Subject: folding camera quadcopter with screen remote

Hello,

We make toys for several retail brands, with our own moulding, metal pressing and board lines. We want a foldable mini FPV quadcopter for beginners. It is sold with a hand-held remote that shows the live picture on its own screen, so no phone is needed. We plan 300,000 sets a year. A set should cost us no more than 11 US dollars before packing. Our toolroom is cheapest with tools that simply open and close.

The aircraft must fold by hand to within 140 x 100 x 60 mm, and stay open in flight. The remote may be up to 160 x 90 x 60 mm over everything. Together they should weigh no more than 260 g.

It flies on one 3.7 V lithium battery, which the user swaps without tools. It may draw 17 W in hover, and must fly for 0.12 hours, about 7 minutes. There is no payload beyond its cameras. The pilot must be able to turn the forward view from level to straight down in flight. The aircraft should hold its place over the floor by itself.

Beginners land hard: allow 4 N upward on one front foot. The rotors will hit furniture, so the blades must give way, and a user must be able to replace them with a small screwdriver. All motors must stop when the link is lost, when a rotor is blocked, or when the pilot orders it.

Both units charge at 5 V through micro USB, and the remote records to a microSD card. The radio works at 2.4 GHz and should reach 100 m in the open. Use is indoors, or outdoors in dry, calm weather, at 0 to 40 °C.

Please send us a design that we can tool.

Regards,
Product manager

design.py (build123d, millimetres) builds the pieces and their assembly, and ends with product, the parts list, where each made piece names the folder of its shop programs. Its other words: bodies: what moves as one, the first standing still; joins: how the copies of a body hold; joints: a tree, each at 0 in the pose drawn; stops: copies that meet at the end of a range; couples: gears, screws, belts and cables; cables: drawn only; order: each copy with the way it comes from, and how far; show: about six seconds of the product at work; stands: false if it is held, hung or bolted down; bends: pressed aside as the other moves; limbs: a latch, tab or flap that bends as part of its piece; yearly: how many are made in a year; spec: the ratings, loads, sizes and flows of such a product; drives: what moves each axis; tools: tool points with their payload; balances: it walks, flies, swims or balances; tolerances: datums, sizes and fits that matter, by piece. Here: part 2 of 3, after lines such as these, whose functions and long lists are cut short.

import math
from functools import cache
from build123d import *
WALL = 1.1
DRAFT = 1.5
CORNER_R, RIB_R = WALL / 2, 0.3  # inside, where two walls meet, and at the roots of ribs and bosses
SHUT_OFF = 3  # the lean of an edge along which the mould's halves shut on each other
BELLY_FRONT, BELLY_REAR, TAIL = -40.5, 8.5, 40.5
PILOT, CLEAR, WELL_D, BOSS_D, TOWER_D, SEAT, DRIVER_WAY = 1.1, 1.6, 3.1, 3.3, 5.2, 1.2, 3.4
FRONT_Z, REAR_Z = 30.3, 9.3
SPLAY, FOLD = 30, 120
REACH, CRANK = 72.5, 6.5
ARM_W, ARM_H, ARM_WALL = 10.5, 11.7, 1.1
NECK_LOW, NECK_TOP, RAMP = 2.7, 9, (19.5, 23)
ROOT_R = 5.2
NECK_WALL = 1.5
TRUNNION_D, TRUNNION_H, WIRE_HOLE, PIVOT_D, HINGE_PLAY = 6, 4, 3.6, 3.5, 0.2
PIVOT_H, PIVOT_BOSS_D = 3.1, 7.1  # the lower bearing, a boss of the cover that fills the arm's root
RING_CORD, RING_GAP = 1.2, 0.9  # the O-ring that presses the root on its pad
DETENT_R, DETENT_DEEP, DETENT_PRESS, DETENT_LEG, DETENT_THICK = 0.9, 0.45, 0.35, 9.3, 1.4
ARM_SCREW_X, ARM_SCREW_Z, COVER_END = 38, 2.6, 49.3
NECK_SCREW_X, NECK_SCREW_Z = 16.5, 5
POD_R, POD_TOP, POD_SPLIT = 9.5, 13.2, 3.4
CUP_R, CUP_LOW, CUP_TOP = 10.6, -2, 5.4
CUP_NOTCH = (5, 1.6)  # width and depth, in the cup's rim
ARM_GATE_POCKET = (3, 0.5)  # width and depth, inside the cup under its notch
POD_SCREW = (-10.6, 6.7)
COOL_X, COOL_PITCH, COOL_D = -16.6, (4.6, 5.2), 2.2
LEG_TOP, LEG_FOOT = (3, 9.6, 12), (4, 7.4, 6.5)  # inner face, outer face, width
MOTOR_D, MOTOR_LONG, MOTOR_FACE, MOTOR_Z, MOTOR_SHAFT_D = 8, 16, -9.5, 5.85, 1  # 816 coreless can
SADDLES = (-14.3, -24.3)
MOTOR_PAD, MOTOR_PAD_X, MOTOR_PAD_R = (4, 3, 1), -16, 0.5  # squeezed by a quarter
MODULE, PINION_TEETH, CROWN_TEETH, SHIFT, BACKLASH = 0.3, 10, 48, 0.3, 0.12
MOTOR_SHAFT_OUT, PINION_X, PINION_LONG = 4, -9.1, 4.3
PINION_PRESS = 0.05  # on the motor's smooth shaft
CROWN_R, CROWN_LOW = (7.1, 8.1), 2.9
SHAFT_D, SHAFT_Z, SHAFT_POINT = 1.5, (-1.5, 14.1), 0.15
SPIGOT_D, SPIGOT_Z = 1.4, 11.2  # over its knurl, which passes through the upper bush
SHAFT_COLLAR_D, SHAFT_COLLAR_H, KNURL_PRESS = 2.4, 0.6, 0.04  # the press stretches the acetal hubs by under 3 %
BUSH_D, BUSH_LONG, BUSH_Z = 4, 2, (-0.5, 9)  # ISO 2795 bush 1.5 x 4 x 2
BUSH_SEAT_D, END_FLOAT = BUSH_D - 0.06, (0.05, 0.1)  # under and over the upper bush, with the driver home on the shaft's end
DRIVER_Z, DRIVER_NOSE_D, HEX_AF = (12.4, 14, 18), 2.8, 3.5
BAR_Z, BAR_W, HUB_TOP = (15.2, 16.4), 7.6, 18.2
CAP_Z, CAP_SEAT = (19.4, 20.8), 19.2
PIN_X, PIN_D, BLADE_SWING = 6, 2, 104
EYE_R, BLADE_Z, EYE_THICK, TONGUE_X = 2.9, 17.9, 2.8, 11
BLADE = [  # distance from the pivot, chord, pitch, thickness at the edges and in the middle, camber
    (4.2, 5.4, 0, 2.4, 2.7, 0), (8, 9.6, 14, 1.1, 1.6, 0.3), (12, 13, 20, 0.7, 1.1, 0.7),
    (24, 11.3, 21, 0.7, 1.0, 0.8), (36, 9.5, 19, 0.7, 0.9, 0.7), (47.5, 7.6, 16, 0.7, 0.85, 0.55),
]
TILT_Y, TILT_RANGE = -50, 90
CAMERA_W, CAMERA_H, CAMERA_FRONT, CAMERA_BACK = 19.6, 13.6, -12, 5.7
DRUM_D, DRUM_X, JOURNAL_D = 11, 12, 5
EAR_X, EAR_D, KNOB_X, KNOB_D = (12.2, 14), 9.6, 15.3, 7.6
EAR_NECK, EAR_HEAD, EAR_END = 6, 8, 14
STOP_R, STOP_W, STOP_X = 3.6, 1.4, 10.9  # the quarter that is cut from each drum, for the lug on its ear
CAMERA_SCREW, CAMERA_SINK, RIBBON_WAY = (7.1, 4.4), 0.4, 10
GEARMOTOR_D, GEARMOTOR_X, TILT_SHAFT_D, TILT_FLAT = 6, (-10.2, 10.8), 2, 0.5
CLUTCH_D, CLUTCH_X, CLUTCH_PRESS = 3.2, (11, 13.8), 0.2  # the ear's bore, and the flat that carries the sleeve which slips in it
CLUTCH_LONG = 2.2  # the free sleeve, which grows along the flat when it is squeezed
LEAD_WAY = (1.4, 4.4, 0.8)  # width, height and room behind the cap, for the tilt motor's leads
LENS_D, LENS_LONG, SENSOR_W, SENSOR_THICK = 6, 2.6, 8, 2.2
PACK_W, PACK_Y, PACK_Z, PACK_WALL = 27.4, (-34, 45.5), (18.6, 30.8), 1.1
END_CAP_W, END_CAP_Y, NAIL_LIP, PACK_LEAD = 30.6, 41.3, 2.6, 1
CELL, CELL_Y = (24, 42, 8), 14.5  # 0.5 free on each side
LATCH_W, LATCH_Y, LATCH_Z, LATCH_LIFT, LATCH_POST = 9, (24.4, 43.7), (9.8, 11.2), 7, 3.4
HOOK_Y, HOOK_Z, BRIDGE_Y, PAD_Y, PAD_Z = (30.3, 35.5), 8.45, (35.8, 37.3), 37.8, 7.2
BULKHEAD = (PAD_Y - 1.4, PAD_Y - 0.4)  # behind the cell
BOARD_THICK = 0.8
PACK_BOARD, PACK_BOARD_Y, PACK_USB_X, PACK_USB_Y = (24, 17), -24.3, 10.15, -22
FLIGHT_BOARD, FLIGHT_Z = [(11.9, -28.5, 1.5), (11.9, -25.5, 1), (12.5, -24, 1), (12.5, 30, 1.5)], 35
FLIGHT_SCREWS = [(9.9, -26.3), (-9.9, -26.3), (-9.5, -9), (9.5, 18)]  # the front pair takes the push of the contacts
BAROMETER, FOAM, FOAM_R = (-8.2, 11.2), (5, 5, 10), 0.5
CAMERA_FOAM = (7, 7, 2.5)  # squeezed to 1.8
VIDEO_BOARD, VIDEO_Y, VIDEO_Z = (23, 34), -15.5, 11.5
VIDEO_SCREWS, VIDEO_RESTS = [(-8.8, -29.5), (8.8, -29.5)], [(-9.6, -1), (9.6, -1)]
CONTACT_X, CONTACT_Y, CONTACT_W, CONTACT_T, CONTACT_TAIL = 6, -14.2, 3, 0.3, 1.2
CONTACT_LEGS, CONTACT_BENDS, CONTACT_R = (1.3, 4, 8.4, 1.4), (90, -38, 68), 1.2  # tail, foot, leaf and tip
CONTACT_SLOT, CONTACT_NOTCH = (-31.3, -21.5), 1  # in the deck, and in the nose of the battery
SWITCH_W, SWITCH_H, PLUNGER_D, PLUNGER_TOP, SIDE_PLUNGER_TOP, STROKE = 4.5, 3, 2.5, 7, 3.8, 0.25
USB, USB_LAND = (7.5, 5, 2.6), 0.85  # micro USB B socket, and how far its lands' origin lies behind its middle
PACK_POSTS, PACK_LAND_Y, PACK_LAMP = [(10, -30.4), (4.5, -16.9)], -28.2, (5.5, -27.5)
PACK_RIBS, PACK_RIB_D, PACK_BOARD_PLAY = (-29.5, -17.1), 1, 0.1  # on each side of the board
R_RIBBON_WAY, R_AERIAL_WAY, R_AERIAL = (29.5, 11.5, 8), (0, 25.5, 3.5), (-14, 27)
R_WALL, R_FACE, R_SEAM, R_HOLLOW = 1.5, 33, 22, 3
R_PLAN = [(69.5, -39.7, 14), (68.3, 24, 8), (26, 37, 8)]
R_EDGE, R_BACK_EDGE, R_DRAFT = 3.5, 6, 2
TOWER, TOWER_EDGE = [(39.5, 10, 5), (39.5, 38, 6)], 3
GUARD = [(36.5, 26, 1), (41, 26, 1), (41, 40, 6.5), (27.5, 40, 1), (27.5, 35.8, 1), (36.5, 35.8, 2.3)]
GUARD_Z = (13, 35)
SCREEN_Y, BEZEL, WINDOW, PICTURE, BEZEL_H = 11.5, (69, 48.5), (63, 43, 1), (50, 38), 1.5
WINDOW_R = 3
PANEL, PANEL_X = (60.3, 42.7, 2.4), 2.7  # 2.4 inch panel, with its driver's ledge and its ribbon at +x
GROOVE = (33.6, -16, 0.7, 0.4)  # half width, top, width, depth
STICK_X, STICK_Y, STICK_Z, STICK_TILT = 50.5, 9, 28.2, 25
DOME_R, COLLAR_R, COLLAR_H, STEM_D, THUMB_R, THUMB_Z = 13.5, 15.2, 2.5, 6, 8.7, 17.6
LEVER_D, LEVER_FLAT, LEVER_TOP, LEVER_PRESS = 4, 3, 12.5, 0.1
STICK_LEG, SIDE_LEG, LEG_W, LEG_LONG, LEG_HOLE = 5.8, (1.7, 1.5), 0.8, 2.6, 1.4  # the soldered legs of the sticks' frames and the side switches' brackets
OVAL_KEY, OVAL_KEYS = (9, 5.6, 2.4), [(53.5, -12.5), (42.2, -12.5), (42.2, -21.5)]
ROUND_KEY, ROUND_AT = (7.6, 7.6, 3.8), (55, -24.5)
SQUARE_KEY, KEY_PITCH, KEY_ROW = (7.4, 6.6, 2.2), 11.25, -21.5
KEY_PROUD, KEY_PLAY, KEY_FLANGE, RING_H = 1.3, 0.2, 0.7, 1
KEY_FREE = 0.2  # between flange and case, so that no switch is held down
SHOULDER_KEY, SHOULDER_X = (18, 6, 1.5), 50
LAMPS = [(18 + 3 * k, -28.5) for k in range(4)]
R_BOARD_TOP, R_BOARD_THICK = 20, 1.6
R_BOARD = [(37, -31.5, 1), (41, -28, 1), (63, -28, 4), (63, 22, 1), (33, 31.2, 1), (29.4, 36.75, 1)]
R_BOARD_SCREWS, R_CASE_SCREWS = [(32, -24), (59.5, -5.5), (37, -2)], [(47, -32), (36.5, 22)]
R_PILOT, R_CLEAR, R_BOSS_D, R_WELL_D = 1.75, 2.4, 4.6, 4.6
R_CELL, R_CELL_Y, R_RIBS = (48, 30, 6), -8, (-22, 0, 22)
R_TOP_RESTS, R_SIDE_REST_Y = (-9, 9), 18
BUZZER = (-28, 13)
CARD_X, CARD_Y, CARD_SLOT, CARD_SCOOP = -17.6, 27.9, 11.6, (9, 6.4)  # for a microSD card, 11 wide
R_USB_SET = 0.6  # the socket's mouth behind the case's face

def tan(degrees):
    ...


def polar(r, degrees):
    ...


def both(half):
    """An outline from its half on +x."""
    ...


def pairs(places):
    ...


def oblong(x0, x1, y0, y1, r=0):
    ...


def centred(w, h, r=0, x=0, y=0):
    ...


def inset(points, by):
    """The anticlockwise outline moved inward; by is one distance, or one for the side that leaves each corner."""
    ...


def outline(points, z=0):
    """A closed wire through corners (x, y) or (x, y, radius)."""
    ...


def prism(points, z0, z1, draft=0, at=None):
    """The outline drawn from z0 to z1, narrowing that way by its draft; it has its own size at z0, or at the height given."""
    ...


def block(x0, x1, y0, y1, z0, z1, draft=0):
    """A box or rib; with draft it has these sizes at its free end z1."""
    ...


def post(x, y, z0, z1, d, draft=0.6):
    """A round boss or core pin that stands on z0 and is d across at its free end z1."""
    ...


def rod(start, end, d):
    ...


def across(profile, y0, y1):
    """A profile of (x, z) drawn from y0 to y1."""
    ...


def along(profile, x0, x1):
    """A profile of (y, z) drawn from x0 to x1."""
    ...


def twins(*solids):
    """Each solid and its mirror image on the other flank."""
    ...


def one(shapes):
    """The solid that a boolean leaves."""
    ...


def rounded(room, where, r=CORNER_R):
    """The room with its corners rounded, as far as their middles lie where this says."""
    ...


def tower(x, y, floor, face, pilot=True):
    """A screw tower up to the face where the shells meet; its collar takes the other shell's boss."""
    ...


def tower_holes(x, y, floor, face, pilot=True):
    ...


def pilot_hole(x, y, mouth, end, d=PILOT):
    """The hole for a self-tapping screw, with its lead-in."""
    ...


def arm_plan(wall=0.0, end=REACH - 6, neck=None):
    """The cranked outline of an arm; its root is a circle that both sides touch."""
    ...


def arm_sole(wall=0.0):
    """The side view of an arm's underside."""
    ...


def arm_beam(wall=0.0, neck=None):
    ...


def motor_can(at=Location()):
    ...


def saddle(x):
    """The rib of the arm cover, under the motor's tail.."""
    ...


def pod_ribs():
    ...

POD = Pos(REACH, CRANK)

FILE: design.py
def make_arm(hand=1):
    inner = ARM_W / 2 - ARM_WALL
    with BuildPart() as arm:
        add(arm_beam())
        add(rounded(arm_beam(ARM_WALL, NECK_WALL), lambda p: p.Z > MOTOR_Z and p.X < REACH - POD_R), mode=Mode.SUBTRACT)
        add(post(REACH, CRANK, 0, POD_TOP, 2 * POD_R - 1.6, 0), mode=Mode.SUBTRACT)
        # The pod's roof, with the seat of the upper bush
        top, seat, eye = POD_TOP, BUSH_Z[1] + BUSH_LONG, DRIVER_NOSE_D / 2 + 0.3
        with BuildSketch(Plane.XZ.offset(-CRANK)):
            with Locations((REACH, 0)):
                add(Face(outline([(POD_R, POD_SPLIT), (POD_R - 0.15, top - 0.9, 0.7), (POD_R - 1.3, top - 0.9), (POD_R - 1.8, top, 0.5), (3.6, top), (3.4, seat + 1), (eye, seat + 1), (eye, seat),
                                  (BUSH_SEAT_D / 2, seat), (BUSH_SEAT_D / 2, BUSH_Z[1] + 0.3), (BUSH_D / 2 + 0.15, BUSH_Z[1]), (3.05, BUSH_Z[1]), (3.1, seat), (4.3, seat), (4.6, top - 1),
                                  (POD_R - 2.4, top - 1), (POD_R - 1.9, top - 1.9), (POD_R - 1.15, top - 1.9, CORNER_R), (POD_R - 1, POD_SPLIT)])))
        revolve(axis=Axis((REACH, CRANK, 0), (0, 0, 1)))
        add([post(x, y, CUP_TOP + 0.1, top - 3, 2.2, 1).moved(POD) for x, y in pod_ribs()])
        add(post(REACH, CRANK, 0, top - 2.6, 2 * POD_R - 2.4, 1).cut(post(REACH, CRANK, 0, top, 12, 0)), mode=Mode.SUBTRACT)
        # Screw bosses beside the pod
        x, y = POD_SCREW
        for side in (1, -1):
            ear = [(x - 1.6, side * (inner + 0.4)), (x + 1.6, side * (inner + 0.4)), (x + 1.6, side * (y + 1.6), 1.55), (x - 1.6, side * (y + 1.6), 1.55)]
            add(prism(ear[::side], POD_SPLIT, ARM_H - 2, 0.6).moved(POD))
            add([hole.moved(POD) for hole in pilot_hole(x, side * y, POD_SPLIT, ARM_H - 3)], mode=Mode.SUBTRACT)
        add(block(x - 2.45, 0, -10, 10, -1, POD_SPLIT).moved(POD), mode=Mode.SUBTRACT)
        # The motor's cradle and end stop, and the pinion's way into the pod
        ribs = [block(x - 0.5, x + 0.5, -inner - 0.2, inner + 0.2, ARM_H - 0.5, MOTOR_Z + 0.8, 0.5) for x in SADDLES]
        rear = MOTOR_FACE - MOTOR_LONG - 0.1
        ribs += [block(rear - 1, rear, -inner - 0.2, inner + 0.2, ARM_H - 0.5, MOTOR_Z + 2, 0)]
        add([one(rib - motor_can()).moved(POD) for rib in ribs])
        add(along([(-2.3, 0), (2.3, 0), (2.2, MOTOR_Z + 2.2, 2), (-2.2, MOTOR_Z + 2.2, 2)], MOTOR_FACE - 0.5, MOTOR_FACE + 2).moved(POD), mode=Mode.SUBTRACT)
        # The cover's two screws; the one in the neck ties the lower bearing to the arm.
        for x, face, roof, end in ((ARM_SCREW_X, ARM_SCREW_Z, ARM_H, ARM_H - 2), (NECK_SCREW_X, NECK_SCREW_Z, NECK_TOP, NECK_TOP - 0.7)):
            add(post(x, CRANK, roof - 0.5, face, BOSS_D))
            add(pilot_hole(x, CRANK, face, end), mode=Mode.SUBTRACT)
        with BuildSketch(Plane.XY.offset(ARM_H - ARM_WALL - 0.2)):
            with Locations((REACH + COOL_X, CRANK)), GridLocations(*COOL_PITCH, 3, 2):
                Circle(COOL_D / 2)
        extrude(amount=ARM_WALL + 0.4, mode=Mode.SUBTRACT)
        # The hollow trunnion, and a notch for the open and for the folded detent
        add(post(0, 0, NECK_TOP - 0.2, NECK_TOP + TRUNNION_H, TRUNNION_D, 0))
        chamfer(arm.edges().filter_by(GeomType.CIRCLE).filter_by(lambda e: abs(e.radius - TRUNNION_D / 2) < 1e-3 and e.center().Z > NECK_TOP + 1), 0.6)
        add(post(0, 0, NECK_TOP - 2, NECK_TOP + TRUNNION_H + 0.5, WIRE_HOLE), mode=Mode.SUBTRACT)
        for angle in (180 - SPLAY, 180 - SPLAY + FOLD):
            add(post(*polar(ROOT_R - DETENT_DEEP + DETENT_R, angle), NECK_TOP + 0.1, NECK_LOW, 2 * DETENT_R), mode=Mode.SUBTRACT)
        if hand < 0:
            mirror(about=Plane.XZ, mode=Mode.REPLACE)
    return arm.part


def make_arm_a():
    return make_arm(-1)


def make_arm_b():
    return make_arm(1)


def cover_lips(x0, x1, y=0):
    """Two lips that locate a cover between the arm's walls.."""
    inner = ARM_W / 2 - ARM_WALL - 0.1
    return [block(x0, x1, y + side * inner, y + side * (inner - 1.1), ARM_WALL - 0.2, ARM_WALL + 0.9) for side in (1, -1)]


def make_arm_cover(hand=1):
    with BuildPart() as cover:
        with BuildSketch(Plane.XY.offset(-1)):
            add(Face(outline(arm_plan(0.03, COVER_END - 0.05))))
        extrude(amount=6)
        add(across(arm_sole() + arm_sole(ARM_WALL)[::-1], -10, 20), mode=Mode.INTERSECT)
        add(cover_lips(RAMP[1] + 2, ARM_SCREW_X - 4, CRANK))
        add(saddle(SADDLES[1]))
        for x, sole, face in ((ARM_SCREW_X, 0, ARM_SCREW_Z), (NECK_SCREW_X, NECK_LOW, NECK_SCREW_Z)):
            add(tower(x, CRANK, sole + ARM_WALL - 0.2, face, False))
            add(tower_holes(x, CRANK, sole, face, False), mode=Mode.SUBTRACT)
        # The lower bearing
        top, bore = NECK_LOW + PIVOT_H, PIVOT_D + HINGE_PLAY
        add([post(0, 0, NECK_LOW + ARM_WALL - 0.2, top - 0.3, PIVOT_BOSS_D, 0), post(0, 0, top - 0.3, top, PIVOT_BOSS_D - 0.6, 45)])
        add([post(0, 0, 0, top, bore, 0), post(0, 0, NECK_LOW, NECK_LOW + 0.2, bore, 45)], mode=Mode.SUBTRACT)
        if hand < 0:
            mirror(about=Plane.XZ, mode=Mode.REPLACE)
    return cover.part


def make_arm_cover_a():
    return make_arm_cover(-1)


def make_arm_cover_b():
    return make_arm_cover(1)


def leg(wall=0.0):
    """A front leg, or its hollow."""
    def shape(size, z):
        inner, outer, width = size
        round_off = min(0.42 * width, outer - inner - 1.3)
        return outline(inset([(outer, -width / 2, round_off), (outer, width / 2, round_off), (inner, width / 2, 1.2), (inner, -width / 2, 1.2)], wall), z)
    return Solid.make_loft([shape(LEG_TOP, CUP_LOW + 0.2 + 1.2 * wall), shape(LEG_FOOT, 1.5 * wall - FRONT_Z)], ruled=True)


def cup_notch():
    wide, deep = CUP_NOTCH
    return block(CUP_R - 2, CUP_R + 1, -wide / 2, wide / 2, CUP_TOP + 1, CUP_TOP - deep, SHUT_OFF)


def beam_notch():
    """Where the arm's beam enters the cup."""
    return block(-14, -5, -ARM_W / 2 - 0.1, ARM_W / 2 + 0.1, CUP_TOP + 1, POD_SPLIT, SHUT_OFF)


def make_pod_cover(with_leg=False):
    floor, seat, inner = CUP_LOW + ARM_WALL, BUSH_Z[0], ARM_W / 2 - ARM_WALL
    x, y = POD_SCREW
    with BuildPart() as cover:
        with BuildSketch():
            add(Face(outline(oblong(COVER_END - REACH, -POD_R + 2, -ARM_W / 2, ARM_W / 2))))
            with Locations((COOL_X - COOL_PITCH[0] / 2, 0)), GridLocations(*COOL_PITCH, 2, 2), Locations((0, 0)):
                Circle(COOL_D / 2 - 0.3, mode=Mode.SUBTRACT)
            with Locations((COOL_X + COOL_PITCH[0], 0)), GridLocations(0, COOL_PITCH[1], 1, 2):
                Circle(COOL_D / 2 - 0.3, mode=Mode.SUBTRACT)
        extrude(amount=ARM_WALL)
        add(post(0, 0, CUP_TOP, CUP_LOW, 2 * CUP_R - 0.2, 0.8))
        fillet(cover.edges().group_by(Axis.Z)[0], 0.6)
        add([post(x, side * y, POD_SPLIT, 0, 4.9) for side in (1, -1)])
        add(post(0, 0, CUP_TOP + 1, floor, 2 * POD_R + 0.06, 0.8), mode=Mode.SUBTRACT)
        add([beam_notch(), cup_notch()], mode=Mode.SUBTRACT)
        add(block(-11.5, -5, -inner, inner, 7, ARM_WALL, 0.6), mode=Mode.SUBTRACT)
        # The arm's gate lies in a pocket
        wide, deep = ARM_GATE_POCKET
        add(one(post(0, 0, CUP_TOP, POD_SPLIT - 0.2, 2 * (POD_R + deep), 0.8) & block(0, CUP_R, -wide / 2, wide / 2, CUP_TOP, POD_SPLIT - 0.2, 1)), mode=Mode.SUBTRACT)
        add([hole for side in (1, -1) for hole in (post(x, side * y, -1, POD_SPLIT - SEAT, 2.85), post(x, side * y, 0, 5, CLEAR, 0))], mode=Mode.SUBTRACT)
        # The seat of the lower bush, over the shaft's nub
        with BuildSketch(Plane.XZ):
            add(Face(outline([(0.95, CUP_LOW - 1.8), (2, CUP_LOW - 1.8), (2.15, CUP_LOW), (3.15, CUP_LOW + 0.2), (3.1, seat + BUSH_LONG - 0.1), (BUSH_D / 2 + 0.1, seat + BUSH_LONG - 0.1),
                              (BUSH_SEAT_D / 2, seat + BUSH_LONG - 0.4), (BUSH_SEAT_D / 2, seat), (0.95, seat)])))
        revolve(axis=Axis.Z)
        add(post(0, 0, 0, CUP_LOW - 2, 1.9), mode=Mode.SUBTRACT)
        if with_leg:
            add(leg())
            add(leg(ARM_WALL), mode=Mode.SUBTRACT)
    return cover.part


def make_front_pod_cover():
    return make_pod_cover(True)


def make_rear_pod_cover():
    return make_pod_cover(False)


def make_motor_pad():
    """Self-adhesive rubber on the pod cover."""
    with BuildPart() as pad:
        with BuildSketch():
            RectangleRounded(MOTOR_PAD[0], MOTOR_PAD[1], MOTOR_PAD_R)
        extrude(amount=MOTOR_PAD[2])
    return pad.part


# ---- Rotor drive

PITCH_R, PRESSURE = MODULE * PINION_TEETH / 2, math.radians(20)
BASE_R, TIP_R, GAP_R = PITCH_R * math.cos(PRESSURE), PITCH_R + MODULE * (0.9 + SHIFT), PITCH_R - MODULE * (1.2 - SHIFT)


def half_tooth(r):
    """Half the angle of a pinion's involute tooth at that radius, in radians."""
    angle = math.acos(min(BASE_R / r, 1))
    return (math.pi / 2 + 2 * SHIFT * math.tan(PRESSURE)) / PINION_TEETH + math.tan(PRESSURE) - PRESSURE - math.tan(angle) + angle


def make_pinion():
    """Its blind bore stops on the end of the motor's shaft."""
    step, bore = 360 / PINION_TEETH, MOTOR_SHAFT_D - PINION_PRESS
    with BuildPart() as pinion:
        with BuildSketch():
            with BuildLine():
                for k in range(PINION_TEETH):
                    def flank(r, side, middle=k * step):
                        return polar(r, middle + side * math.degrees(half_tooth(r)))
                    for side in (-1, 1):
                        Line(flank(GAP_R, side), flank(BASE_R, side))
                        ThreePointArc(flank(BASE_R, side), flank((BASE_R + TIP_R) / 2, side), flank(TIP_R, side))
                    ThreePointArc(flank(TIP_R, -1), polar(TIP_R, k * step), flank(TIP_R, 1))
                    ThreePointArc(flank(GAP_R, 1), polar(GAP_R, (k + 0.5) * step), flank(GAP_R, -1, (k + 1) * step))
            make_face()
        extrude(amount=PINION_LONG)
        add([post(0, 0, 0, MOTOR_FACE + MOTOR_SHAFT_OUT - PINION_X, bore, 0), post(0, 0, 0, 0.3, bore, 30)], mode=Mode.SUBTRACT)
    return pinion.part


CROWN_ROOT, CROWN_TIP = MOTOR_Z - TIP_R - 0.15, MOTOR_Z - GAP_R - 0.16


def crown_tooth():
    """At each radius the tooth is the rack that meshes with the pinion there."""
    sections = []
    for r in CROWN_R:
        rolling = r * PINION_TEETH / CROWN_TEETH
        slope = math.tan(math.acos(BASE_R / rolling))
        half = math.pi * r / CROWN_TEETH - rolling * half_tooth(rolling) - BACKLASH / 2
        foot, tip = (half + (MOTOR_Z - rolling - z) * slope for z in (CROWN_ROOT - 0.05, CROWN_TIP))
        sections.append(Wire.make_polygon([(r, -foot, CROWN_ROOT - 0.05), (r, foot, CROWN_ROOT - 0.05), (r, tip, CROWN_TIP), (r, -tip, CROWN_TIP)]))
    return Solid.make_loft(sections, ruled=True)


SHAFT_COLLAR_Z = BUSH_Z[1] - END_FLOAT[0] - SHAFT_COLLAR_H


def make_crown_wheel():
    """Pressed home against the shaft's collar."""
    low, high, bore = BUSH_Z[0] + BUSH_LONG + 0.3, SHAFT_COLLAR_Z, SHAFT_D - KNURL_PRESS
    with BuildPart() as wheel:
        with BuildSketch(Plane.XY.offset(CROWN_LOW)):
            Circle(CROWN_R[1] + 0.1)
            Circle(CROWN_R[0] - 0.5, mode=Mode.SUBTRACT)
            with PolarLocations(CROWN_R[0] / 2, 6):
                Rectangle(CROWN_R[0], 1.3)
        extrude(amount=CROWN_ROOT - CROWN_LOW)
        add([post(0, 0, CROWN_LOW + 0.5, high, 3.3), post(0, 0, CROWN_LOW + 0.5, low, 3.3)])
        with PolarLocations(0, CROWN_TEETH, start_angle=180 / CROWN_TEETH):
            add(crown_tooth())
        add([post(0, 0, 0, 10, bore, 0), post(0, 0, high, high - 0.3, bore, 30)], mode=Mode.SUBTRACT)
    return wheel.part


def shaft_profile():
    r, spigot, (low, high) = SHAFT_D / 2, SPIGOT_D / 2, SHAFT_Z
    under, over = SHAFT_COLLAR_Z, SHAFT_COLLAR_Z + SHAFT_COLLAR_H
    collar = [(r, under), (SHAFT_COLLAR_D / 2, under), (SHAFT_COLLAR_D / 2, over), (r, over)]
    return [(0, low), (r - SHAFT_POINT, low), (r, low + SHAFT_POINT), *collar, (r, SPIGOT_Z - 0.15), (spigot, SPIGOT_Z), (spigot, high - SHAFT_POINT), (spigot - SHAFT_POINT, high), (0, high)]


def make_rotor_shaft():
    """Knurled under the crown wheel and under the driver; its collar carries the thrust on the upper bush."""
    with BuildPart() as shaft:
        with BuildSketch(Plane.XZ):
            add(Face(outline(shaft_profile())))
        revolve(axis=Axis.Z)
    return shaft.part


def make_hub_driver():
    """A web parts its two holes, and stops on the shaft's end."""
    low, shoulder, top = DRIVER_Z
    nose, bore = BUSH_Z[1] + BUSH_LONG + END_FLOAT[1], SPIGOT_D - KNURL_PRESS
    with BuildPart() as driver:
        add([post(0, 0, shoulder, low, 5.2), post(0, 0, low, nose, DRIVER_NOSE_D, 0)])
        with BuildSketch(Plane.XY.offset(shoulder)):
            RegularPolygon(HEX_AF / 2, 6, major_radius=False)
        extrude(amount=top - shoulder, taper=0.5)
        add(post(0, 0, nose - 1, top, HEX_AF - 0.6, 40), mode=Mode.INTERSECT)
        add([post(0, 0, nose, SHAFT_Z[1], bore, 0), post(0, 0, nose, nose + 0.3, bore, 25), *pilot_hole(0, 0, top, SHAFT_Z[1] + 0.6)], mode=Mode.SUBTRACT)
    return driver.part


# ---- Rotor


def make_hub():
    with BuildPart() as hub:
        with BuildSketch(Plane.XY.offset(BAR_Z[0])):
            SlotCenterToCenter(2 * PIN_X, BAR_W)
        extrude(amount=BAR_Z[1] - BAR_Z[0])
        fillet(hub.edges().group_by(Axis.Z)[0], 0.4)
        add([post(0, 0, BAR_Z[0], DRIVER_Z[1], 6), post(0, 0, BAR_Z[1], HUB_TOP, 5.8, 0)])
        with BuildSketch(Plane.XY.offset(BAR_Z[1])):
            with Locations(pairs([(PIN_X, 0)])):
                Circle(PIN_D / 2)
        extrude(amount=CAP_Z[0] + 0.55 - BAR_Z[1])
        chamfer(hub.edges().group_by(Axis.Z)[-1], 0.3)
        with BuildSketch(Plane.XY.offset(DRIVER_Z[1])):
            RegularPolygon(HEX_AF / 2 + 0.05, 6, major_radius=False)
        extrude(amount=HUB_TOP - DRIVER_Z[1], taper=0.5, mode=Mode.SUBTRACT)
        add(post(0, 0, DRIVER_Z[1], DRIVER_Z[1] + 0.6, HEX_AF, 35), mode=Mode.SUBTRACT)
    return hub.part


def make_hub_cap():
    with BuildPart() as cap:
        with BuildSketch(Plane.XY.offset(CAP_Z[0])):
            SlotCenterToCenter(2 * PIN_X, BAR_W)
        extrude(amount=CAP_Z[1] - CAP_Z[0])
        fillet(cap.edges().group_by(Axis.Z)[-1], 0.5)
        add(post(0, 0, CAP_Z[0], HUB_TOP, 5.4))
        add([post(0, 0, CAP_Z[1], CAP_SEAT, 2.9), post(0, 0, HUB_TOP, CAP_Z[1], CLEAR, 0)], mode=Mode.SUBTRACT)
        add([post(x, y, CAP_Z[0], CAP_Z[0] + 0.65, PIN_D + 0.1, 3) for x, y in pairs([(PIN_X, 0)])], mode=Mode.SUBTRACT)
    return cap.part


def blade_line(row, lift=0):
    """Trailing edge, middle and leading edge of a section: its upper face (+1), its camber line or its lower face (-1)."""
    x, chord, pitch, edge, middle, camber = row
    y, z = polar(chord / 2, pitch)
    return [(x, -y, -z + lift * edge / 2), (x, 0, camber + lift * middle / 2), (x, y, z + lift * edge / 2)]


def blade_section(row):
    upper, lower = blade_line(row, 1), blade_line(row, -1)[::-1]
    return Wire([Edge.make_three_point_arc(*upper), Edge.make_line(upper[2], lower[0]), Edge.make_three_point_arc(*lower), Edge.make_line(lower[2], upper[0])])


def make_blade(hand=1):
    with BuildPart() as blade:
        # The eye, a closed ring
        with BuildSketch():
            Circle(EYE_R)
            add(Face(outline(oblong(0, BLADE[0][0], -EYE_R, EYE_R))))
            Circle(PIN_D / 2 + 0.1, mode=Mode.SUBTRACT)
        extrude(amount=EYE_THICK / 2, both=True)
        add(Solid.make_loft([blade_section(row) for row in BLADE[:3]]))
        add(Solid.make_loft([blade_section(row) for row in BLADE[2:]]))
        # The root runs out in a tongue on the blade's back.
        add(prism([(EYE_R, -EYE_R + 0.4), (TONGUE_X, 0, 0.8), (EYE_R, EYE_R - 0.4)], 0.15, EYE_THICK / 2))
        tip, half = BLADE[-1][0], BLADE[-1][1] / 2
        add(prism([(-5, -12), (tip - 12, -12), (tip - 12, -half - 2.5), (tip - 0.3, -half - 0.2, 2), (tip - 0.3, half + 0.2, 3), (tip - 12, half + 2.5), (tip - 12, 12), (-5, 12)], -6, 6), mode=Mode.INTERSECT)
        if hand < 0:
            mirror(about=Plane.XZ, mode=Mode.REPLACE)
    return blade.part


def make_blade_a():
    return make_blade(-1)


def make_blade_b():
    return make_blade(1)


# ---- Camera. Its halves are drawn along z from the tilt axis, and stand facing -y.

FACING = Plane.XZ.location


def camera_shell(depth, wall=0.0):
    """The box of one half, or the room in it; depth is positive toward the lens."""
    way = math.copysign(1, depth)
    box = prism(centred(CAMERA_W - 2 * wall, CAMERA_H - 2 * wall, 2.6 - wall), -way * wall, depth - way * wall, DRAFT, 0)
    box = box.fillet(0.9 - 0.6 * wall, box.faces().sort_by(Axis.Z)[-1 if way > 0 else 0].edges())
    return one(box)


def camera_bosses():
    x, y = CAMERA_SCREW
    return [(x, y), (-x, -y)]


def stop_quarters():
    """The room in which the ears' lugs swing; its ends stop the camera level and straight down."""
    quarter = block(STOP_X, DRUM_X + 1, -DRUM_D, STOP_W / 2, -DRUM_D, STOP_W / 2)
    return twins(one(quarter.cut(rod((0, 0, 0), (20, 0, 0), 2 * STOP_R), block(0, 20, -STOP_R, STOP_R, 0, STOP_R))))


def camera_half(depth):
    way = math.copysign(1, depth)
    with BuildPart() as half:
        add([camera_shell(depth), one(rod((-20, 0, 0), (20, 0, 0), DRUM_D) & prism(centred(2 * DRUM_X, 20), -way, 8 * way, 1, 0))])
        add(block(-20, 20, -20, 20, 0, -20 * way), mode=Mode.SUBTRACT)
        add(camera_shell(depth, WALL), mode=Mode.SUBTRACT)
        # The screw bosses, and the seats of the tilt motor in the drums
        add([post(x, y, depth - 0.6 * way, 0, BOSS_D) for x, y in camera_bosses()])
        add(rod((GEARMOTOR_X[0] - 0.05, 0, 0), (GEARMOTOR_X[1] + 0.05, 0, 0), GEARMOTOR_D + 0.04), mode=Mode.SUBTRACT)
        # The motor's leads rise behind its cap, and come in along a groove over its can
        wide, high, behind = LEAD_WAY
        add(block(GEARMOTOR_X[0] - behind, -CAMERA_W / 2 + 2, 0, high, -wide / 2, wide / 2), mode=Mode.SUBTRACT)
        add(rod((-20, 0, 0), (20, 0, 0), JOURNAL_D + 0.2), mode=Mode.SUBTRACT)
        add(stop_quarters(), mode=Mode.SUBTRACT)
    return half.part


def make_camera_front():
    face = -CAMERA_FRONT
    with BuildPart() as front:
        add(camera_half(face))
        # The sunken face round the lens, and the sensor's seat behind it
        add(prism(centred(SENSOR_W + 6.6, SENSOR_W + 4, 1), face - 0.5, face - 1.7))
        add(prism(centred(13, 8.4, 1.4), face + 0.1, face - 0.7, 35), mode=Mode.SUBTRACT)
        add(post(0, 0, face - 3, face + 1, LENS_D + 0.1, 0), mode=Mode.SUBTRACT)
        add(block(-SENSOR_W / 2 - 0.1, SENSOR_W / 2 + 0.1, -SENSOR_W / 2 - 0.1, SENSOR_W / 2 + 0.1, -0.5, face - 1.7, 0.5), mode=Mode.SUBTRACT)
        add([hole for x, y in camera_bosses() for hole in pilot_hole(x, y, 0, 4.5, 0.92)], mode=Mode.SUBTRACT)
    return front.part


def make_camera_back():
    with BuildPart() as back:
        add(camera_half(-CAMERA_BACK))
        add([hole for x, y in camera_bosses() for hole in (post(x, y, 1, -6, 1.35), post(x, y, -6, CAMERA_SINK - CAMERA_BACK, 2.5))], mode=Mode.SUBTRACT)
        # The slot for the motor's leads and the ribbon, whose end is 9.5 wide
        add(prism(centred(RIBBON_WAY, 2, 0.5, 0, -4.2), -6, -CAMERA_BACK + 1.5), mode=Mode.SUBTRACT)
    return back.part


def make_camera_ear():
    """Drawn along z, the tilt axis, with its tail along x. The bore in its journal is the drum of the slip clutch."""
    wall = BELLY_FRONT + WALL - TILT_Y
    with BuildPart() as ear:
        with BuildSketch(Plane.XY.offset(EAR_X[0])):
            Circle(EAR_D / 2)
            add(Face(outline(oblong(0, wall, -EAR_NECK / 2, EAR_NECK / 2))))
            add(Face(outline(oblong(wall + 0.05, EAR_END, -EAR_HEAD / 2, EAR_HEAD / 2))))
            add(Face(outline(oblong(wall - 1, wall + 1, -EAR_NECK / 2, EAR_NECK / 2))))
        extrude(amount=EAR_X[1] - EAR_X[0])
        add([post(0, 0, EAR_X[1], KNOB_X, KNOB_D, 2), post(0, 0, EAR_X[0], DRUM_X - 1.1, JOURNAL_D, 0)])
        fillet(ear.edges().group_by(Axis.Z)[-1], 0.4)
        chamfer(ear.edges().group_by(Axis.Z)[0], 0.2)
        add(block(STOP_R + 0.2, EAR_D / 2, -STOP_W / 2, STOP_W / 2, EAR_X[0], STOP_X + 0.2))
        add([post(0, 0, DRUM_X - 1.2, CLUTCH_X[1] + 0.3, CLUTCH_D, 0), post(0, 0, DRUM_X - 1.1, DRUM_X - 0.8, CLUTCH_D, 30)], mode=Mode.SUBTRACT)
    return ear.part


def make_tilt_clutch():
    """Keyed on the tilt motor's shaft and squeezed by a seventh in the ear. The ear's bore has a film of PAO damping grease and the shaft stays dry,
    so it slips at about 10 mN m, half of what the gears bear.."""
    with BuildPart() as sleeve:
        with BuildSketch(Plane.XY.offset(CLUTCH_X[0])):
            Circle((CLUTCH_D + CLUTCH_PRESS) / 2)
        extrude(amount=CLUTCH_LONG)
        chamfer(sleeve.edges().group_by(Axis.Z)[-1], 0.2)
        with BuildSketch(Plane.XY.offset(CLUTCH_X[0])):
            Circle(TILT_SHAFT_D / 2 - 0.03)
            with Locations((0, TILT_FLAT + 1)):
                Rectangle(3, 2, mode=Mode.SUBTRACT)
        extrude(amount=CLUTCH_LONG, mode=Mode.SUBTRACT)
    return sleeve.part


# ---- Battery cartridge


PACK_OUTLINE = both([(PACK_W / 2, PACK_Y[0], 1.6), (PACK_W / 2, END_CAP_Y), (END_CAP_W / 2, END_CAP_Y, 0.5), (END_CAP_W / 2, PACK_Y[1], 1.3)])
PACK_SEAM = PACK_Z[1] - PACK_WALL
PACK_BOARD_Z = PACK_SEAM - BOARD_THICK


def pack_body(wall=0.0):
    return prism(inset(PACK_OUTLINE, wall), PACK_SEAM + wall, PACK_Z[0] + wall, 0.6, PACK_SEAM)


def pack_rooms():
    """The cell's room and the end cap's, with the bulkhead between them."""
    side, wing, end, r = PACK_W / 2 - PACK_WALL, END_CAP_W / 2 - PACK_WALL, PACK_Y[1] - PACK_WALL, CORNER_R + 0.15
    cap = both([(side, BULKHEAD[1], r), (side, END_CAP_Y + PACK_WALL, r), (wing, END_CAP_Y + PACK_WALL, r), (wing, end, r)])
    rooms = (prism(plan, PACK_Z[1], PACK_Z[0] + PACK_WALL, 0.6, PACK_SEAM) for plan in (oblong(-side, side, PACK_Y[0] + PACK_WALL, BULKHEAD[0], r), cap))
    return [rounded(room, lambda p: p.Z < PACK_SEAM) for room in rooms]


def pad_room():
    """The hollow of the end cap's block, behind the cell's bulkhead; the latch's pad is moulded through it."""
    return block(-LATCH_W / 2 - 1, LATCH_W / 2 + 1, PAD_Y, LATCH_Y[1] + 0.45, PACK_Z[0] + 2, LATCH_Z[0], 0.6)


def post_room():
    """The hollow of the post on which the latch is rooted; it is closed to the outside."""
    return block(-LATCH_W / 2 - 1, LATCH_W / 2 + 1, LATCH_Y[0] - LATCH_POST + PACK_WALL, LATCH_Y[0] - PACK_WALL, PACK_Z[0] + 2, LATCH_Z[1], 0.5)


def leaf_rooms(reach=20):
    """The gap between the latch's leaf and the closed floor, drafted toward each side."""
    return twins(prism(oblong(LATCH_Y[0], PAD_Y + 0.2, LATCH_Z[1], PACK_Z[0]), 0, reach, -0.6).moved(Plane.YZ.location))


def pack_usb_notch():
    return block(PACK_W / 2 - 2, PACK_W, PACK_USB_Y - 4.1, PACK_USB_Y + 4.1, PACK_Z[1], PACK_BOARD_Z - USB[2] - 0.3, SHUT_OFF)


def contact_notches():
    return twins(block(CONTACT_X - 2, CONTACT_X + 2, PACK_Y[0] - 1, PACK_Y[0] + 2, PACK_SEAM - CONTACT_NOTCH, PACK_Z[1]))


def nose_lead(z, size):
    """The chamfer on the nose's lower (size > 0) or upper edge."""
    way = math.copysign(1, size)
    return along([(PACK_Y[0] - 1, z - way), (PACK_Y[0] + abs(size) + 1, z - way), (PACK_Y[0] - 1, z + size + way)], -PACK_W, PACK_W)


def make_battery_case():
    floor, rear = PACK_Z[0] + PACK_WALL, PACK_Y[1] - 0.25
    (root, end), (low, high) = LATCH_Y, LATCH_Z
    with BuildPart() as case:
        add(pack_body())
        add(pack_rooms(), mode=Mode.SUBTRACT)
        add(nose_lead(PACK_Z[0], PACK_LEAD), mode=Mode.SUBTRACT)
        # Finger and thumb grip the end cap by its ribs.
        add(twins(*(post(END_CAP_W / 2 - 0.1, END_CAP_Y + step, PACK_SEAM, PACK_Z[0], 1) for step in (1, 2.6))))
        # A post carries the latch; the rim of the end cap's block stops the finger.
        add([block(-LATCH_W / 2 - 2.1, LATCH_W / 2 + 2.1, y0, y1, PACK_Z[0] + 0.3, low, 0.6) for y0, y1 in ((root - LATCH_POST, root), (PAD_Y + 0.2, rear))])
        add([post_room(), pad_room()], mode=Mode.SUBTRACT)
        # The latch: a leaf with a hook and its lead-in, and at the free end a ribbed pad with a lip for the nail. About 4 N on the pad unhook it.
        ribs = [p for y in (end - 2.2 - 1.4 * k for k in range(3)) for p in ((y + 0.45, PAD_Z), (y + 0.25, PAD_Z - 0.4), (y - 0.25, PAD_Z - 0.4), (y - 0.45, PAD_Z))]
        lip = [(end, PAD_Z - 1), (end - 0.9, PAD_Z - 1), (end - 1.1, PAD_Z)]
        pad = [(PAD_Y + 1.2, high), (PAD_Y + 1.4, PAD_Z + high - low), (end, PAD_Z + high - low), *lip, *ribs, (PAD_Y, PAD_Z), (PAD_Y - 0.2, low)]
        leaf = [(root - 0.5, low), (root - 0.5, high), *pad, (HOOK_Y[1], low), (HOOK_Y[1], HOOK_Z), (HOOK_Y[1] - 0.5, HOOK_Z), (HOOK_Y[0], low)]
        add(along(leaf, -LATCH_W / 2, LATCH_W / 2))
        add(leaf_rooms(), mode=Mode.SUBTRACT)
        # Posts under the board, and a stop before the cell
        add([post(x, y, floor - 0.2, PACK_BOARD_Z, 1.6, 0.7) for x, y in pairs(PACK_POSTS)])
        add(block(-8, 8, CELL_Y - CELL[1] / 2 - 2, CELL_Y - CELL[1] / 2 - 0.8, floor - 0.2, floor + 2.5))
        # Ribs with a lead-in hold the board against the push and pull of the charging plug
        x, shoulder = (PACK_BOARD[0] + PACK_RIB_D) / 2 + PACK_BOARD_PLAY, PACK_SEAM - 0.3
        for y in PACK_RIBS:
            add(twins(post(x, y, floor - 0.2, shoulder, PACK_RIB_D), post(x, y, shoulder, shoulder + 0.25, PACK_RIB_D - 0.5, 45)))
        add(pack_usb_notch(), mode=Mode.SUBTRACT)
        add(contact_notches(), mode=Mode.SUBTRACT)
        # A recess for the label, and a hole for the charging lamp
        add(prism(centred(14, 26, 2, 0, 4), PACK_Z[0] - 0.1, PACK_Z[0] + 0.2), mode=Mode.SUBTRACT)
        add(post(-PACK_LAMP[0], PACK_LAMP[1], PACK_Z[0] - 0.1, floor + 0.1, 3, 0), mode=Mode.SUBTRACT)
    return case.part


def make_battery_lid():
    under, top, half = PACK_SEAM, PACK_Z[1], END_CAP_W / 2
    with BuildPart() as lid:
        with BuildSketch(Plane.XY.offset(under)):
            add(Face(outline(PACK_OUTLINE)))
        extrude(amount=PACK_WALL)
        add(nose_lead(top, -PACK_LEAD / 2), mode=Mode.SUBTRACT)
        # The end cap rises in a lip, behind which a fingertip draws the battery out.
        add(prism(both([(half, END_CAP_Y, 0.5), PACK_OUTLINE[3]]), top, top + NAIL_LIP, 1))
        add(prism(oblong(-half + 1.2, half - 1.2, END_CAP_Y - 1, PACK_Y[1] - 1.2, 0.6), top, top + NAIL_LIP + 1, -1), mode=Mode.SUBTRACT)
        # A lip locates it for ultrasonic welding, and the ridge that melts away is left out
        lip = PACK_W / 2 - PACK_WALL - 0.1
        add(twins(block(lip - 1.1, lip, PACK_BOARD_Y + PACK_BOARD[1] / 2 + 0.2, BULKHEAD[0] - 0.8, under + 0.2, under - 1)))
        add(block(-8, 8, PACK_Y[1] - PACK_WALL - 1.2, PACK_Y[1] - PACK_WALL - 0.1, under + 0.2, under - 1))
        # Two slots let the contacts reach the board
        add(twins(block(CONTACT_X - 2, CONTACT_X + 2, PACK_Y[0] - 1, CONTACT_SLOT[1], under - 1, under + 2)), mode=Mode.SUBTRACT)
    return lid.part

def contact_path():
    """The middle line of a contact's side view: the tail comes down through the board along +x, and the foot runs under it along +z."""
    here, heading, edges = Vector(0, 0, CONTACT_T / 2), 0, []
    def way(angle):
        return Vector(polar(1, angle)[0], 0, polar(1, angle)[1])
    for length, bend in zip(CONTACT_LEGS, (*CONTACT_BENDS, 0)):
        edges.append(Edge.make_line(here, here + way(heading) * length))
        here += way(heading) * length
        if bend:
            r = math.copysign(CONTACT_R + CONTACT_T / 2, bend)
            centre = here + way(heading + 90) * r
            arc = [centre + way(heading - 90 + bend * k / 2) * r for k in range(3)]
            edges.append(Edge.make_three_point_arc(*arc))
            here, heading = arc[2], heading + bend
    return Wire(edges)


CONTACT_TOP = FLIGHT_Z + CONTACT_LEGS[0] + CONTACT_R
CONTACT_HEEL, CONTACT_SHOULDER = CONTACT_T + CONTACT_R, 0.6


def make_battery_contact():
    """Drawn unbent."""
    with BuildPart() as contact:
        with BuildSketch(Plane.YZ):
            with Locations((0, CONTACT_T / 2)):
                Rectangle(CONTACT_W, CONTACT_T)
        sweep(path=contact_path())
        add([block(-1, 4, s * CONTACT_TAIL / 2, s * CONTACT_W, -1, CONTACT_HEEL + CONTACT_SHOULDER) for s in (1, -1)], mode=Mode.SUBTRACT)
    return contact.part


# ---- Boards, bare, each with its underside on z = 0


def board(plan, thick, holes=()):
    with BuildPart() as bare:
        with BuildSketch():
            add(Face(outline(plan)))
            for x, y, d in holes:
                with Locations((x, y)):
                    Circle(d / 2, mode=Mode.SUBTRACT)
        extrude(amount=thick)
    return bare.part


FLIGHT_PLAN, FLIGHT_HOLES = both(FLIGHT_BOARD), [(x, y, CLEAR) for x, y in FLIGHT_SCREWS]
CONTACT_HOLES = [(x, y - CONTACT_HEEL / 2, 2) for x, y in pairs([(CONTACT_X, CONTACT_Y)])]
VIDEO_PLAN, VIDEO_HOLES = centred(*VIDEO_BOARD, 1.5, 0, VIDEO_Y), [(x, y, CLEAR) for x, y in VIDEO_SCREWS]
PACK_PLAN = centred(*PACK_BOARD, 1, 0, PACK_BOARD_Y)
REMOTE_PLAN, REMOTE_HOLES = both(R_BOARD), [(x, y, R_CLEAR) for x, y in pairs(R_BOARD_SCREWS)]
REMOTE_WAYS = [*((x, y, R_WELL_D + 3) for x, y in pairs(R_CASE_SCREWS[1:])), R_RIBBON_WAY, R_AERIAL_WAY]


def make_flight_board():
    return board(FLIGHT_PLAN, BOARD_THICK, FLIGHT_HOLES + CONTACT_HOLES)


def make_video_board():
    return board(VIDEO_PLAN, BOARD_THICK, VIDEO_HOLES)


def make_battery_board():
    return board(PACK_PLAN, BOARD_THICK)


def make_remote_board():
    return board(REMOTE_PLAN, R_BOARD_THICK, REMOTE_HOLES + REMOTE_WAYS + [(x, y, LEG_HOLE) for legs in FRAME_LEGS for x, y in legs])


def make_barometer_foam():
    """It hangs from the canopy, and presses on the barometer's port against light and wind."""
    with BuildPart() as foam:
        with BuildSketch():
            RectangleRounded(FOAM[0], FOAM[1], FOAM_R)
        extrude(amount=FOAM[2])
    return foam.part


def make_camera_foam():
    """It tapes the flow camera under the video board, and presses it into its frame."""
    with BuildPart() as foam:
        with BuildSketch():
            RectangleRounded(CAMERA_FOAM[0], CAMERA_FOAM[1], FOAM_R)
        extrude(amount=CAMERA_FOAM[2])
    return foam.part


# ---- Remote

R_INSIDE = R_FACE - R_WALL
R_SLOPE = math.degrees(math.atan2(R_PLAN[2][1] - R_PLAN[1][1], R_PLAN[1][0] - R_PLAN[2][0]))
SHOULDER_Y = R_PLAN[1][1] + (R_PLAN[1][0] - SHOULDER_X) * tan(R_SLOPE)
SHOULDERS = [Plane((side * SHOULDER_X, SHOULDER_Y, R_SEAM), x_dir=(*polar(-1, -side * R_SLOPE), 0), z_dir=(*polar(1, 90 - side * R_SLOPE), 0)).location for side in (1, -1)]
SQUARE_KEYS = [(KEY_PITCH * k, KEY_ROW) for k in range(-2, 3)]
FACE_KEYS = [("Oval key", OVAL_KEY, pairs(OVAL_KEYS)), ("Square key", SQUARE_KEY, SQUARE_KEYS), ("Round key", ROUND_KEY, pairs([ROUND_AT]))]
STICKS = pairs([(STICK_X, STICK_Y)])
R_USB_Y = TOWER[1][1] - R_USB_SET - USB[1] / 2
R_BOARD_UNDER = R_BOARD_TOP - R_BOARD_THICK


def pillow(half, wall, end, edge):
    """One half of the case from the seam to its rounded end, or the room in it."""
    way = math.copysign(1, end - R_SEAM)
    body = prism(inset(both(half), wall), R_SEAM - way * wall, end - way * wall, R_DRAFT, R_SEAM)
    return one(body.fillet(edge - wall, body.faces().sort_by(Axis.Z)[-1 if way > 0 else 0].edges()))


@cache
def front_body(wall=0.0):
    return one(pillow(R_PLAN, wall, R_FACE, R_EDGE).fuse(pillow(TOWER, wall, R_FACE, TOWER_EDGE)).clean())


@cache
def back_body(wall=0.0):
    body = pillow(R_PLAN, wall, 0, R_BACK_EDGE).fuse(pillow(TOWER, wall, R_HOLLOW + 1.5, TOWER_EDGE))
    # The back is hollowed between the two grips.
    hollow = [(40 + wall / 2, -3), (26 + wall / 4, R_HOLLOW + wall, 12 + wall), (-26 - wall / 4, R_HOLLOW + wall, 12 + wall), (-40 - wall / 2, -3)]
    hollow = [(x, z + wall * (z < 0), *r) for x, z, *r in hollow]
    return one(body.cut(across(hollow, -50, 50)).clean())


def guards(end):
    body = prism(GUARD, R_SEAM, end, 1)
    return twins(one(body.fillet(0.7, body.faces().sort_by(Axis.Z)[-1 if end > R_SEAM else 0].edges())))


def side_openings():
    """The shoulder keys, the charging socket and the memory card pass the seam."""
    w, h, _ = SHOULDER_KEY
    keys = [prism(centred(w + 2 * KEY_PLAY, h + 2 * KEY_PLAY, 1.2), -R_WALL - 0.6, 1).moved(at) for at in SHOULDERS]
    wall = TOWER[1][1] - 3, TOWER[1][1] + 1
    half, edge, _ = R_BOARD[-1]
    return [*keys, block(-USB[0] / 2 - 0.4, USB[0] / 2 + 0.4, *wall, R_BOARD_TOP - 0.3, R_BOARD_TOP + USB[2] + 0.3),
            block(CARD_X - CARD_SLOT / 2, CARD_X + CARD_SLOT / 2, *wall, R_BOARD_TOP, R_SEAM),
            # A fingertip follows the card into the scoop, and the board's edge lies in a rebate of the wall.
            across(centred(*CARD_SCOOP, 2, CARD_X, R_BOARD_TOP + 1.2), edge - 0.8, wall[1]),
            block(-half - 0.8, half + 0.8, wall[0], edge + 0.15, R_SEAM, R_BOARD_UNDER, 0.6)]


def stick_collar(x, y):
    """The raised ring round a stick, and the room for its dome."""
    mouth = math.sqrt((DOME_R + 0.4) ** 2 - (R_FACE + COLLAR_H - STICK_Z) ** 2)
    ring = [(0, R_FACE - 1), (COLLAR_R, R_FACE - 1), (COLLAR_R, R_FACE), (mouth + 1.3, R_FACE + COLLAR_H, 0.8), (0, R_FACE + COLLAR_H)]
    ball = [(math.sqrt((DOME_R + 0.4) ** 2 - (z - STICK_Z) ** 2), z) for z in (R_INSIDE - 2, R_INSIDE, R_FACE, R_FACE + COLLAR_H / 2, R_FACE + COLLAR_H)]
    room = [(0, R_INSIDE - 2), *ball, (mouth, R_FACE + 5), (0, R_FACE + 5)]
    return [Solid.revolve(Face(outline(p)).moved(Plane.XZ.location), 360, Axis.Z).moved(Pos(x, y)) for p in (ring, room)]


def make_remote_front():
    half, top, width, depth = GROOVE
    with BuildPart() as shell:
        add(front_body())
        add(guards(GUARD_Z[1]))
        add(front_body(R_WALL), mode=Mode.SUBTRACT)
        add(prism(centred(*BEZEL, 4.5, 0, SCREEN_Y), R_FACE - 0.2, R_FACE + BEZEL_H, 42, R_FACE))
        add([stick_collar(x, y)[0] for x, y in STICKS])
        add([post(x, y, R_FACE - 0.2, R_FACE + RING_H, ROUND_KEY[0] + 2.8, 52) for x, y in pairs([ROUND_AT])])
        # Posts for the board and the back, and the panel's frame
        add([post(x, y, R_INSIDE + 0.3, R_BOARD_TOP, R_BOSS_D, 1.2) for x, y in pairs(R_BOARD_SCREWS)])
        add([one(post(x, y, R_FACE, R_SEAM - 1, R_BOSS_D, 1.2) & front_body(R_WALL / 2 + 0.5)) for x, y in pairs(R_CASE_SCREWS)])
        with BuildSketch(Plane.XY.offset(R_INSIDE + 0.2)):
            with Locations((PANEL_X, SCREEN_Y)):
                Rectangle(PANEL[0] + 2.4, PANEL[1] + 2.4)
                Rectangle(PANEL[0] + 0.4, PANEL[1] + 0.4, mode=Mode.SUBTRACT)
                Rectangle(PANEL[0] + 4, 24, mode=Mode.SUBTRACT)
                Rectangle(40, PANEL[1] + 4, mode=Mode.SUBTRACT)
        extrude(amount=-PANEL[2])
        add([hole for x, y in pairs(R_BOARD_SCREWS) for hole in pilot_hole(x, y, R_BOARD_TOP, R_INSIDE - 0.3, R_PILOT)], mode=Mode.SUBTRACT)
        add([hole for x, y in pairs(R_CASE_SCREWS) for hole in pilot_hole(x, y, R_SEAM - 1, R_INSIDE - 0.8, R_PILOT)], mode=Mode.SUBTRACT)
        add([stick_collar(x, y)[1] for x, y in STICKS], mode=Mode.SUBTRACT)
        add(prism(centred(WINDOW[0] + 0.3, WINDOW[1] + 0.3, WINDOW_R + 0.15, 0, SCREEN_Y), R_FACE + BEZEL_H - WINDOW[2], R_FACE + 3), mode=Mode.SUBTRACT)
        with BuildSketch(Plane.XY.offset(R_INSIDE - 0.1)):
            with Locations((0, SCREEN_Y)):
                Rectangle(*PICTURE)
            for _, (w, h, r), places in FACE_KEYS:
                with Locations(places):
                    add(Face(outline(centred(w + 2 * KEY_PLAY, h + 2 * KEY_PLAY, r + KEY_PLAY))))
            with Locations(LAMPS):
                Circle(0.55)
        extrude(amount=R_WALL + 2, mode=Mode.SUBTRACT)
        # A groove parts the key panel from the grips, and another runs along each corner guard.
        with BuildSketch(Plane.XY.offset(R_FACE - depth)):
            add(Face(outline([(half, -45), (half, top, 4), (-half, top, 4), (-half, -45)])))
            add(Face(outline([(half - width, -46), (half - width, top - width, 4 - width), (width - half, top - width, 4 - width), (width - half, -46)])), mode=Mode.SUBTRACT)
        extrude(amount=1, mode=Mode.SUBTRACT)
        add(twins(prism(inset(GUARD, 1.7), GUARD_Z[1] - depth, GUARD_Z[1] + 1)), mode=Mode.SUBTRACT)
        add(side_openings(), mode=Mode.SUBTRACT)
    return shell.part


def make_remote_back():
    floor, face = R_HOLLOW + R_WALL, R_SEAM - 1
    with BuildPart() as shell:
        add(back_body())
        add(guards(GUARD_Z[0]))
        add(rounded(back_body(R_WALL), lambda p: p.Z < floor + 0.1, R_WALL / 2), mode=Mode.SUBTRACT)
        # Screw towers, ribs that locate the front, and the cell's corners
        add([one(post(x, y, 0, face, R_WELL_D + 2.2) & back_body(R_WALL / 2)) for x, y in pairs(R_CASE_SCREWS)])
        add([hole for x, y in pairs(R_CASE_SCREWS) for hole in (post(x, y, -1, face - R_WALL, R_WELL_D), post(x, y, 10, R_SEAM, R_CLEAR, 0))], mode=Mode.SUBTRACT)
        bottom = R_PLAN[0][1] + R_WALL
        for x in R_RIBS:
            add(one(block(x - 0.6, x + 0.6, bottom - 2, bottom + 2, 0, R_SEAM, 0.7) & back_body(R_WALL / 2)))
            add(block(x - 0.6, x + 0.6, bottom + 0.15, bottom + 2, R_SEAM, R_SEAM + 1.2))
        # Ribs under the board's far edge and beside the sticks
        rests = [block(x - 0.5, x + 0.5, R_BOARD[-1][1] - 2, 40, 0, R_BOARD_UNDER, 0.6) for x in R_TOP_RESTS]
        rests += twins(block(R_BOARD[2][0] - 2, 72, R_SIDE_REST_Y - 0.5, R_SIDE_REST_Y + 0.5, 0, R_BOARD_UNDER, 0.6))
        add([one(rib & back_body(R_WALL / 2)) for rib in rests])
        with BuildSketch(Plane.XY.offset(floor - 0.6)):
            with Locations((0, R_CELL_Y)):
                Rectangle(R_CELL[0] + 3.6, R_CELL[1] + 3.6)
                Rectangle(R_CELL[0] + 1, R_CELL[1] + 1, mode=Mode.SUBTRACT)
                Rectangle(R_CELL[0] + 4, 14, mode=Mode.SUBTRACT)
        extrude(amount=3.4)
        # Sound holes under the buzzer
        with BuildSketch():
            with Locations(BUZZER), GridLocations(3.2, 3.2, 3, 3):
                Circle(0.9)
        extrude(amount=floor + 0.5, mode=Mode.SUBTRACT)
        add(side_openings(), mode=Mode.SUBTRACT)
    return shell.part


def make_screen_window():
    with BuildPart() as window:
        with BuildSketch():
            RectangleRounded(WINDOW[0], WINDOW[1], WINDOW_R)
        extrude(amount=WINDOW[2])
    return window.part


def key(size, height, stem):
    """A hollow key, with the top of its flange on z = 0; its stem stands on the switch."""
    (w, h, r), height = size, height + KEY_FREE
    with BuildPart() as cap:
        add(prism(centred(w, h, r), 0, height, 1))
        fillet(cap.edges().group_by(Axis.Z)[-1], 0.6)
        add(prism(centred(w + 2 * KEY_FLANGE, h + 2 * KEY_FLANGE, r + KEY_FLANGE), -1, 0))
        add(prism(centred(w - 2, h - 2, max(r - 1, 0.4)), -1.1, height - 1.1, 1), mode=Mode.SUBTRACT)
        add(post(0, 0, height - 0.8, -stem, 1.4))
    return cap.part


KEY_STEM, SIDE_STEM = R_INSIDE - KEY_FREE - R_BOARD_TOP - PLUNGER_TOP, 1.4


def make_oval_key():
    return key(OVAL_KEY, R_WALL + KEY_PROUD, KEY_STEM)


def make_square_key():
    return key(SQUARE_KEY, R_WALL + KEY_PROUD, KEY_STEM)


def make_round_key():
    return key(ROUND_KEY, R_WALL + KEY_PROUD + RING_H / 2, KEY_STEM)


def make_shoulder_key():
    w, h, proud = SHOULDER_KEY
    return key((w, h, 1.1), R_WALL + proud, SIDE_STEM)


def make_stick_dome():
    """About the stick's pivot; with both axes at their ends, its rim still clears the potentiometers and the board."""
    r, neck = DOME_R - 1.1, STEM_D / 2
    with BuildPart() as dome:
        with BuildSketch(Plane.XZ):
            with BuildLine():
                top, ceiling = math.sqrt(DOME_R**2 - neck**2), math.sqrt(r**2 - neck**2)
                ThreePointArc((DOME_R, 0), polar(DOME_R, 40), (neck, top))
                Polyline((neck, top), (neck - 0.1, THUMB_Z - 1), (1.8, THUMB_Z - 1), (1.8, THUMB_Z + 0.9), (1.5, THUMB_Z + 1.2), (0, THUMB_Z + 1.2), (0, LEVER_TOP - 4), (neck - 0.05, LEVER_TOP - 4), (neck, ceiling))
                ThreePointArc((neck, ceiling), polar(r, 40), (r, 0))
                Line((r, 0), (DOME_R, 0))
            make_face()
        revolve(axis=Axis.Z)
        add(prism(centred(LEVER_FLAT - LEVER_PRESS, LEVER_D - LEVER_PRESS, 1 - LEVER_PRESS / 2), LEVER_TOP - 4.1, LEVER_TOP), mode=Mode.SUBTRACT)
        add(post(0, 0, LEVER_TOP, THUMB_Z - 0.2, 1.7), mode=Mode.SUBTRACT)
    return dome.part


def make_stick_cap():
    """A dished middle in a ring of studs, and a ribbed brim."""
    z, dish = THUMB_Z, 4.4
    with BuildPart() as cap:
        with BuildSketch(Plane.XZ):
            with BuildLine():
                Polyline((dish - 1, z + 2.9), (dish, z + 2.9), (THUMB_R, z + 1.1), (THUMB_R, z), (dish, z + 1.5), (3, z + 1.5), (2.95, z - 1), (1.88, z - 1), (1.88, z + 1.3), (0, z + 1.3), (0, z + 2.35))
                TangentArc((0, z + 2.35), (dish - 1, z + 2.9), tangent=(1, 0))
            make_face()
        revolve(axis=Axis.Z)
        with PolarLocations(0, 28):
            add(across([(dish + 0.3, z + 2.4), (THUMB_R - 0.1, z + 0.8), (THUMB_R - 0.1, z + 1.45), (dish + 0.3, z + 3.05)], -0.2, 0.2))
        with PolarLocations(dish - 0.5, 16):
            add(post(0, 0, z + 2.7, z + 3.25, 0.5, 12))
    return cap.part


# ---- Bought parts


def make_screw(d, length):
    """A pan-head self-tapping screw with a cross recess."""
    r, high = 0.95 * d, 0.83 * d
    with BuildPart() as screw:
        with BuildSketch(Plane.XZ):
            add(Face(outline([(0, -length), (0.1 * d, -length), (d / 2, 0.8 * d - length), (d / 2, 0), (r, 0), (r, high, 0.35 * d), (0, high)])))
        revolve(axis=Axis.Z)
        add([block(-w, w, -h, h, high / 2, 2 * d) for w, h in ((0.5 * d, 0.12 * d), (0.12 * d, 0.5 * d))], mode=Mode.SUBTRACT)
    return screw.part


def make_motor_can():
    with BuildPart() as can:
        Cylinder(MOTOR_D / 2, MOTOR_LONG, align=(Align.CENTER, Align.CENTER, Align.MAX))
        chamfer(can.edges().filter_by(GeomType.CIRCLE), 0.3)
        add(post(0, 0, 1, 2 - MOTOR_LONG, MOTOR_SHAFT_D + 0.04, 0), mode=Mode.SUBTRACT)
    return can.part


def make_motor_shaft():
    with BuildPart() as shaft:
        add(post(0, 0, 2.05 - MOTOR_LONG, MOTOR_SHAFT_OUT, MOTOR_SHAFT_D, 0))
        chamfer(shaft.edges().group_by(Axis.Z)[-1], 0.15)
    return shaft.part


def make_bush():
    with BuildPart() as bush:
        with BuildSketch():
            Circle(BUSH_D / 2)
            Circle(SHAFT_D / 2 + 0.02, mode=Mode.SUBTRACT)
        extrude(amount=BUSH_LONG)
        chamfer(bush.edges().filter_by(GeomType.CIRCLE), 0.15)
    return bush.part


def make_hinge_ring():
    with BuildPart() as ring:
        Torus((TRUNNION_D + RING_CORD) / 2, RING_CORD / 2)
    return ring.part


def make_tilt_motor():
    with BuildPart() as case:
        add(post(0, 0, *GEARMOTOR_X, GEARMOTOR_D, 0))
        add(post(0, 0, GEARMOTOR_X[1], GEARMOTOR_X[1] - 4, TILT_SHAFT_D + 0.06, 0), mode=Mode.SUBTRACT)
    return case.part
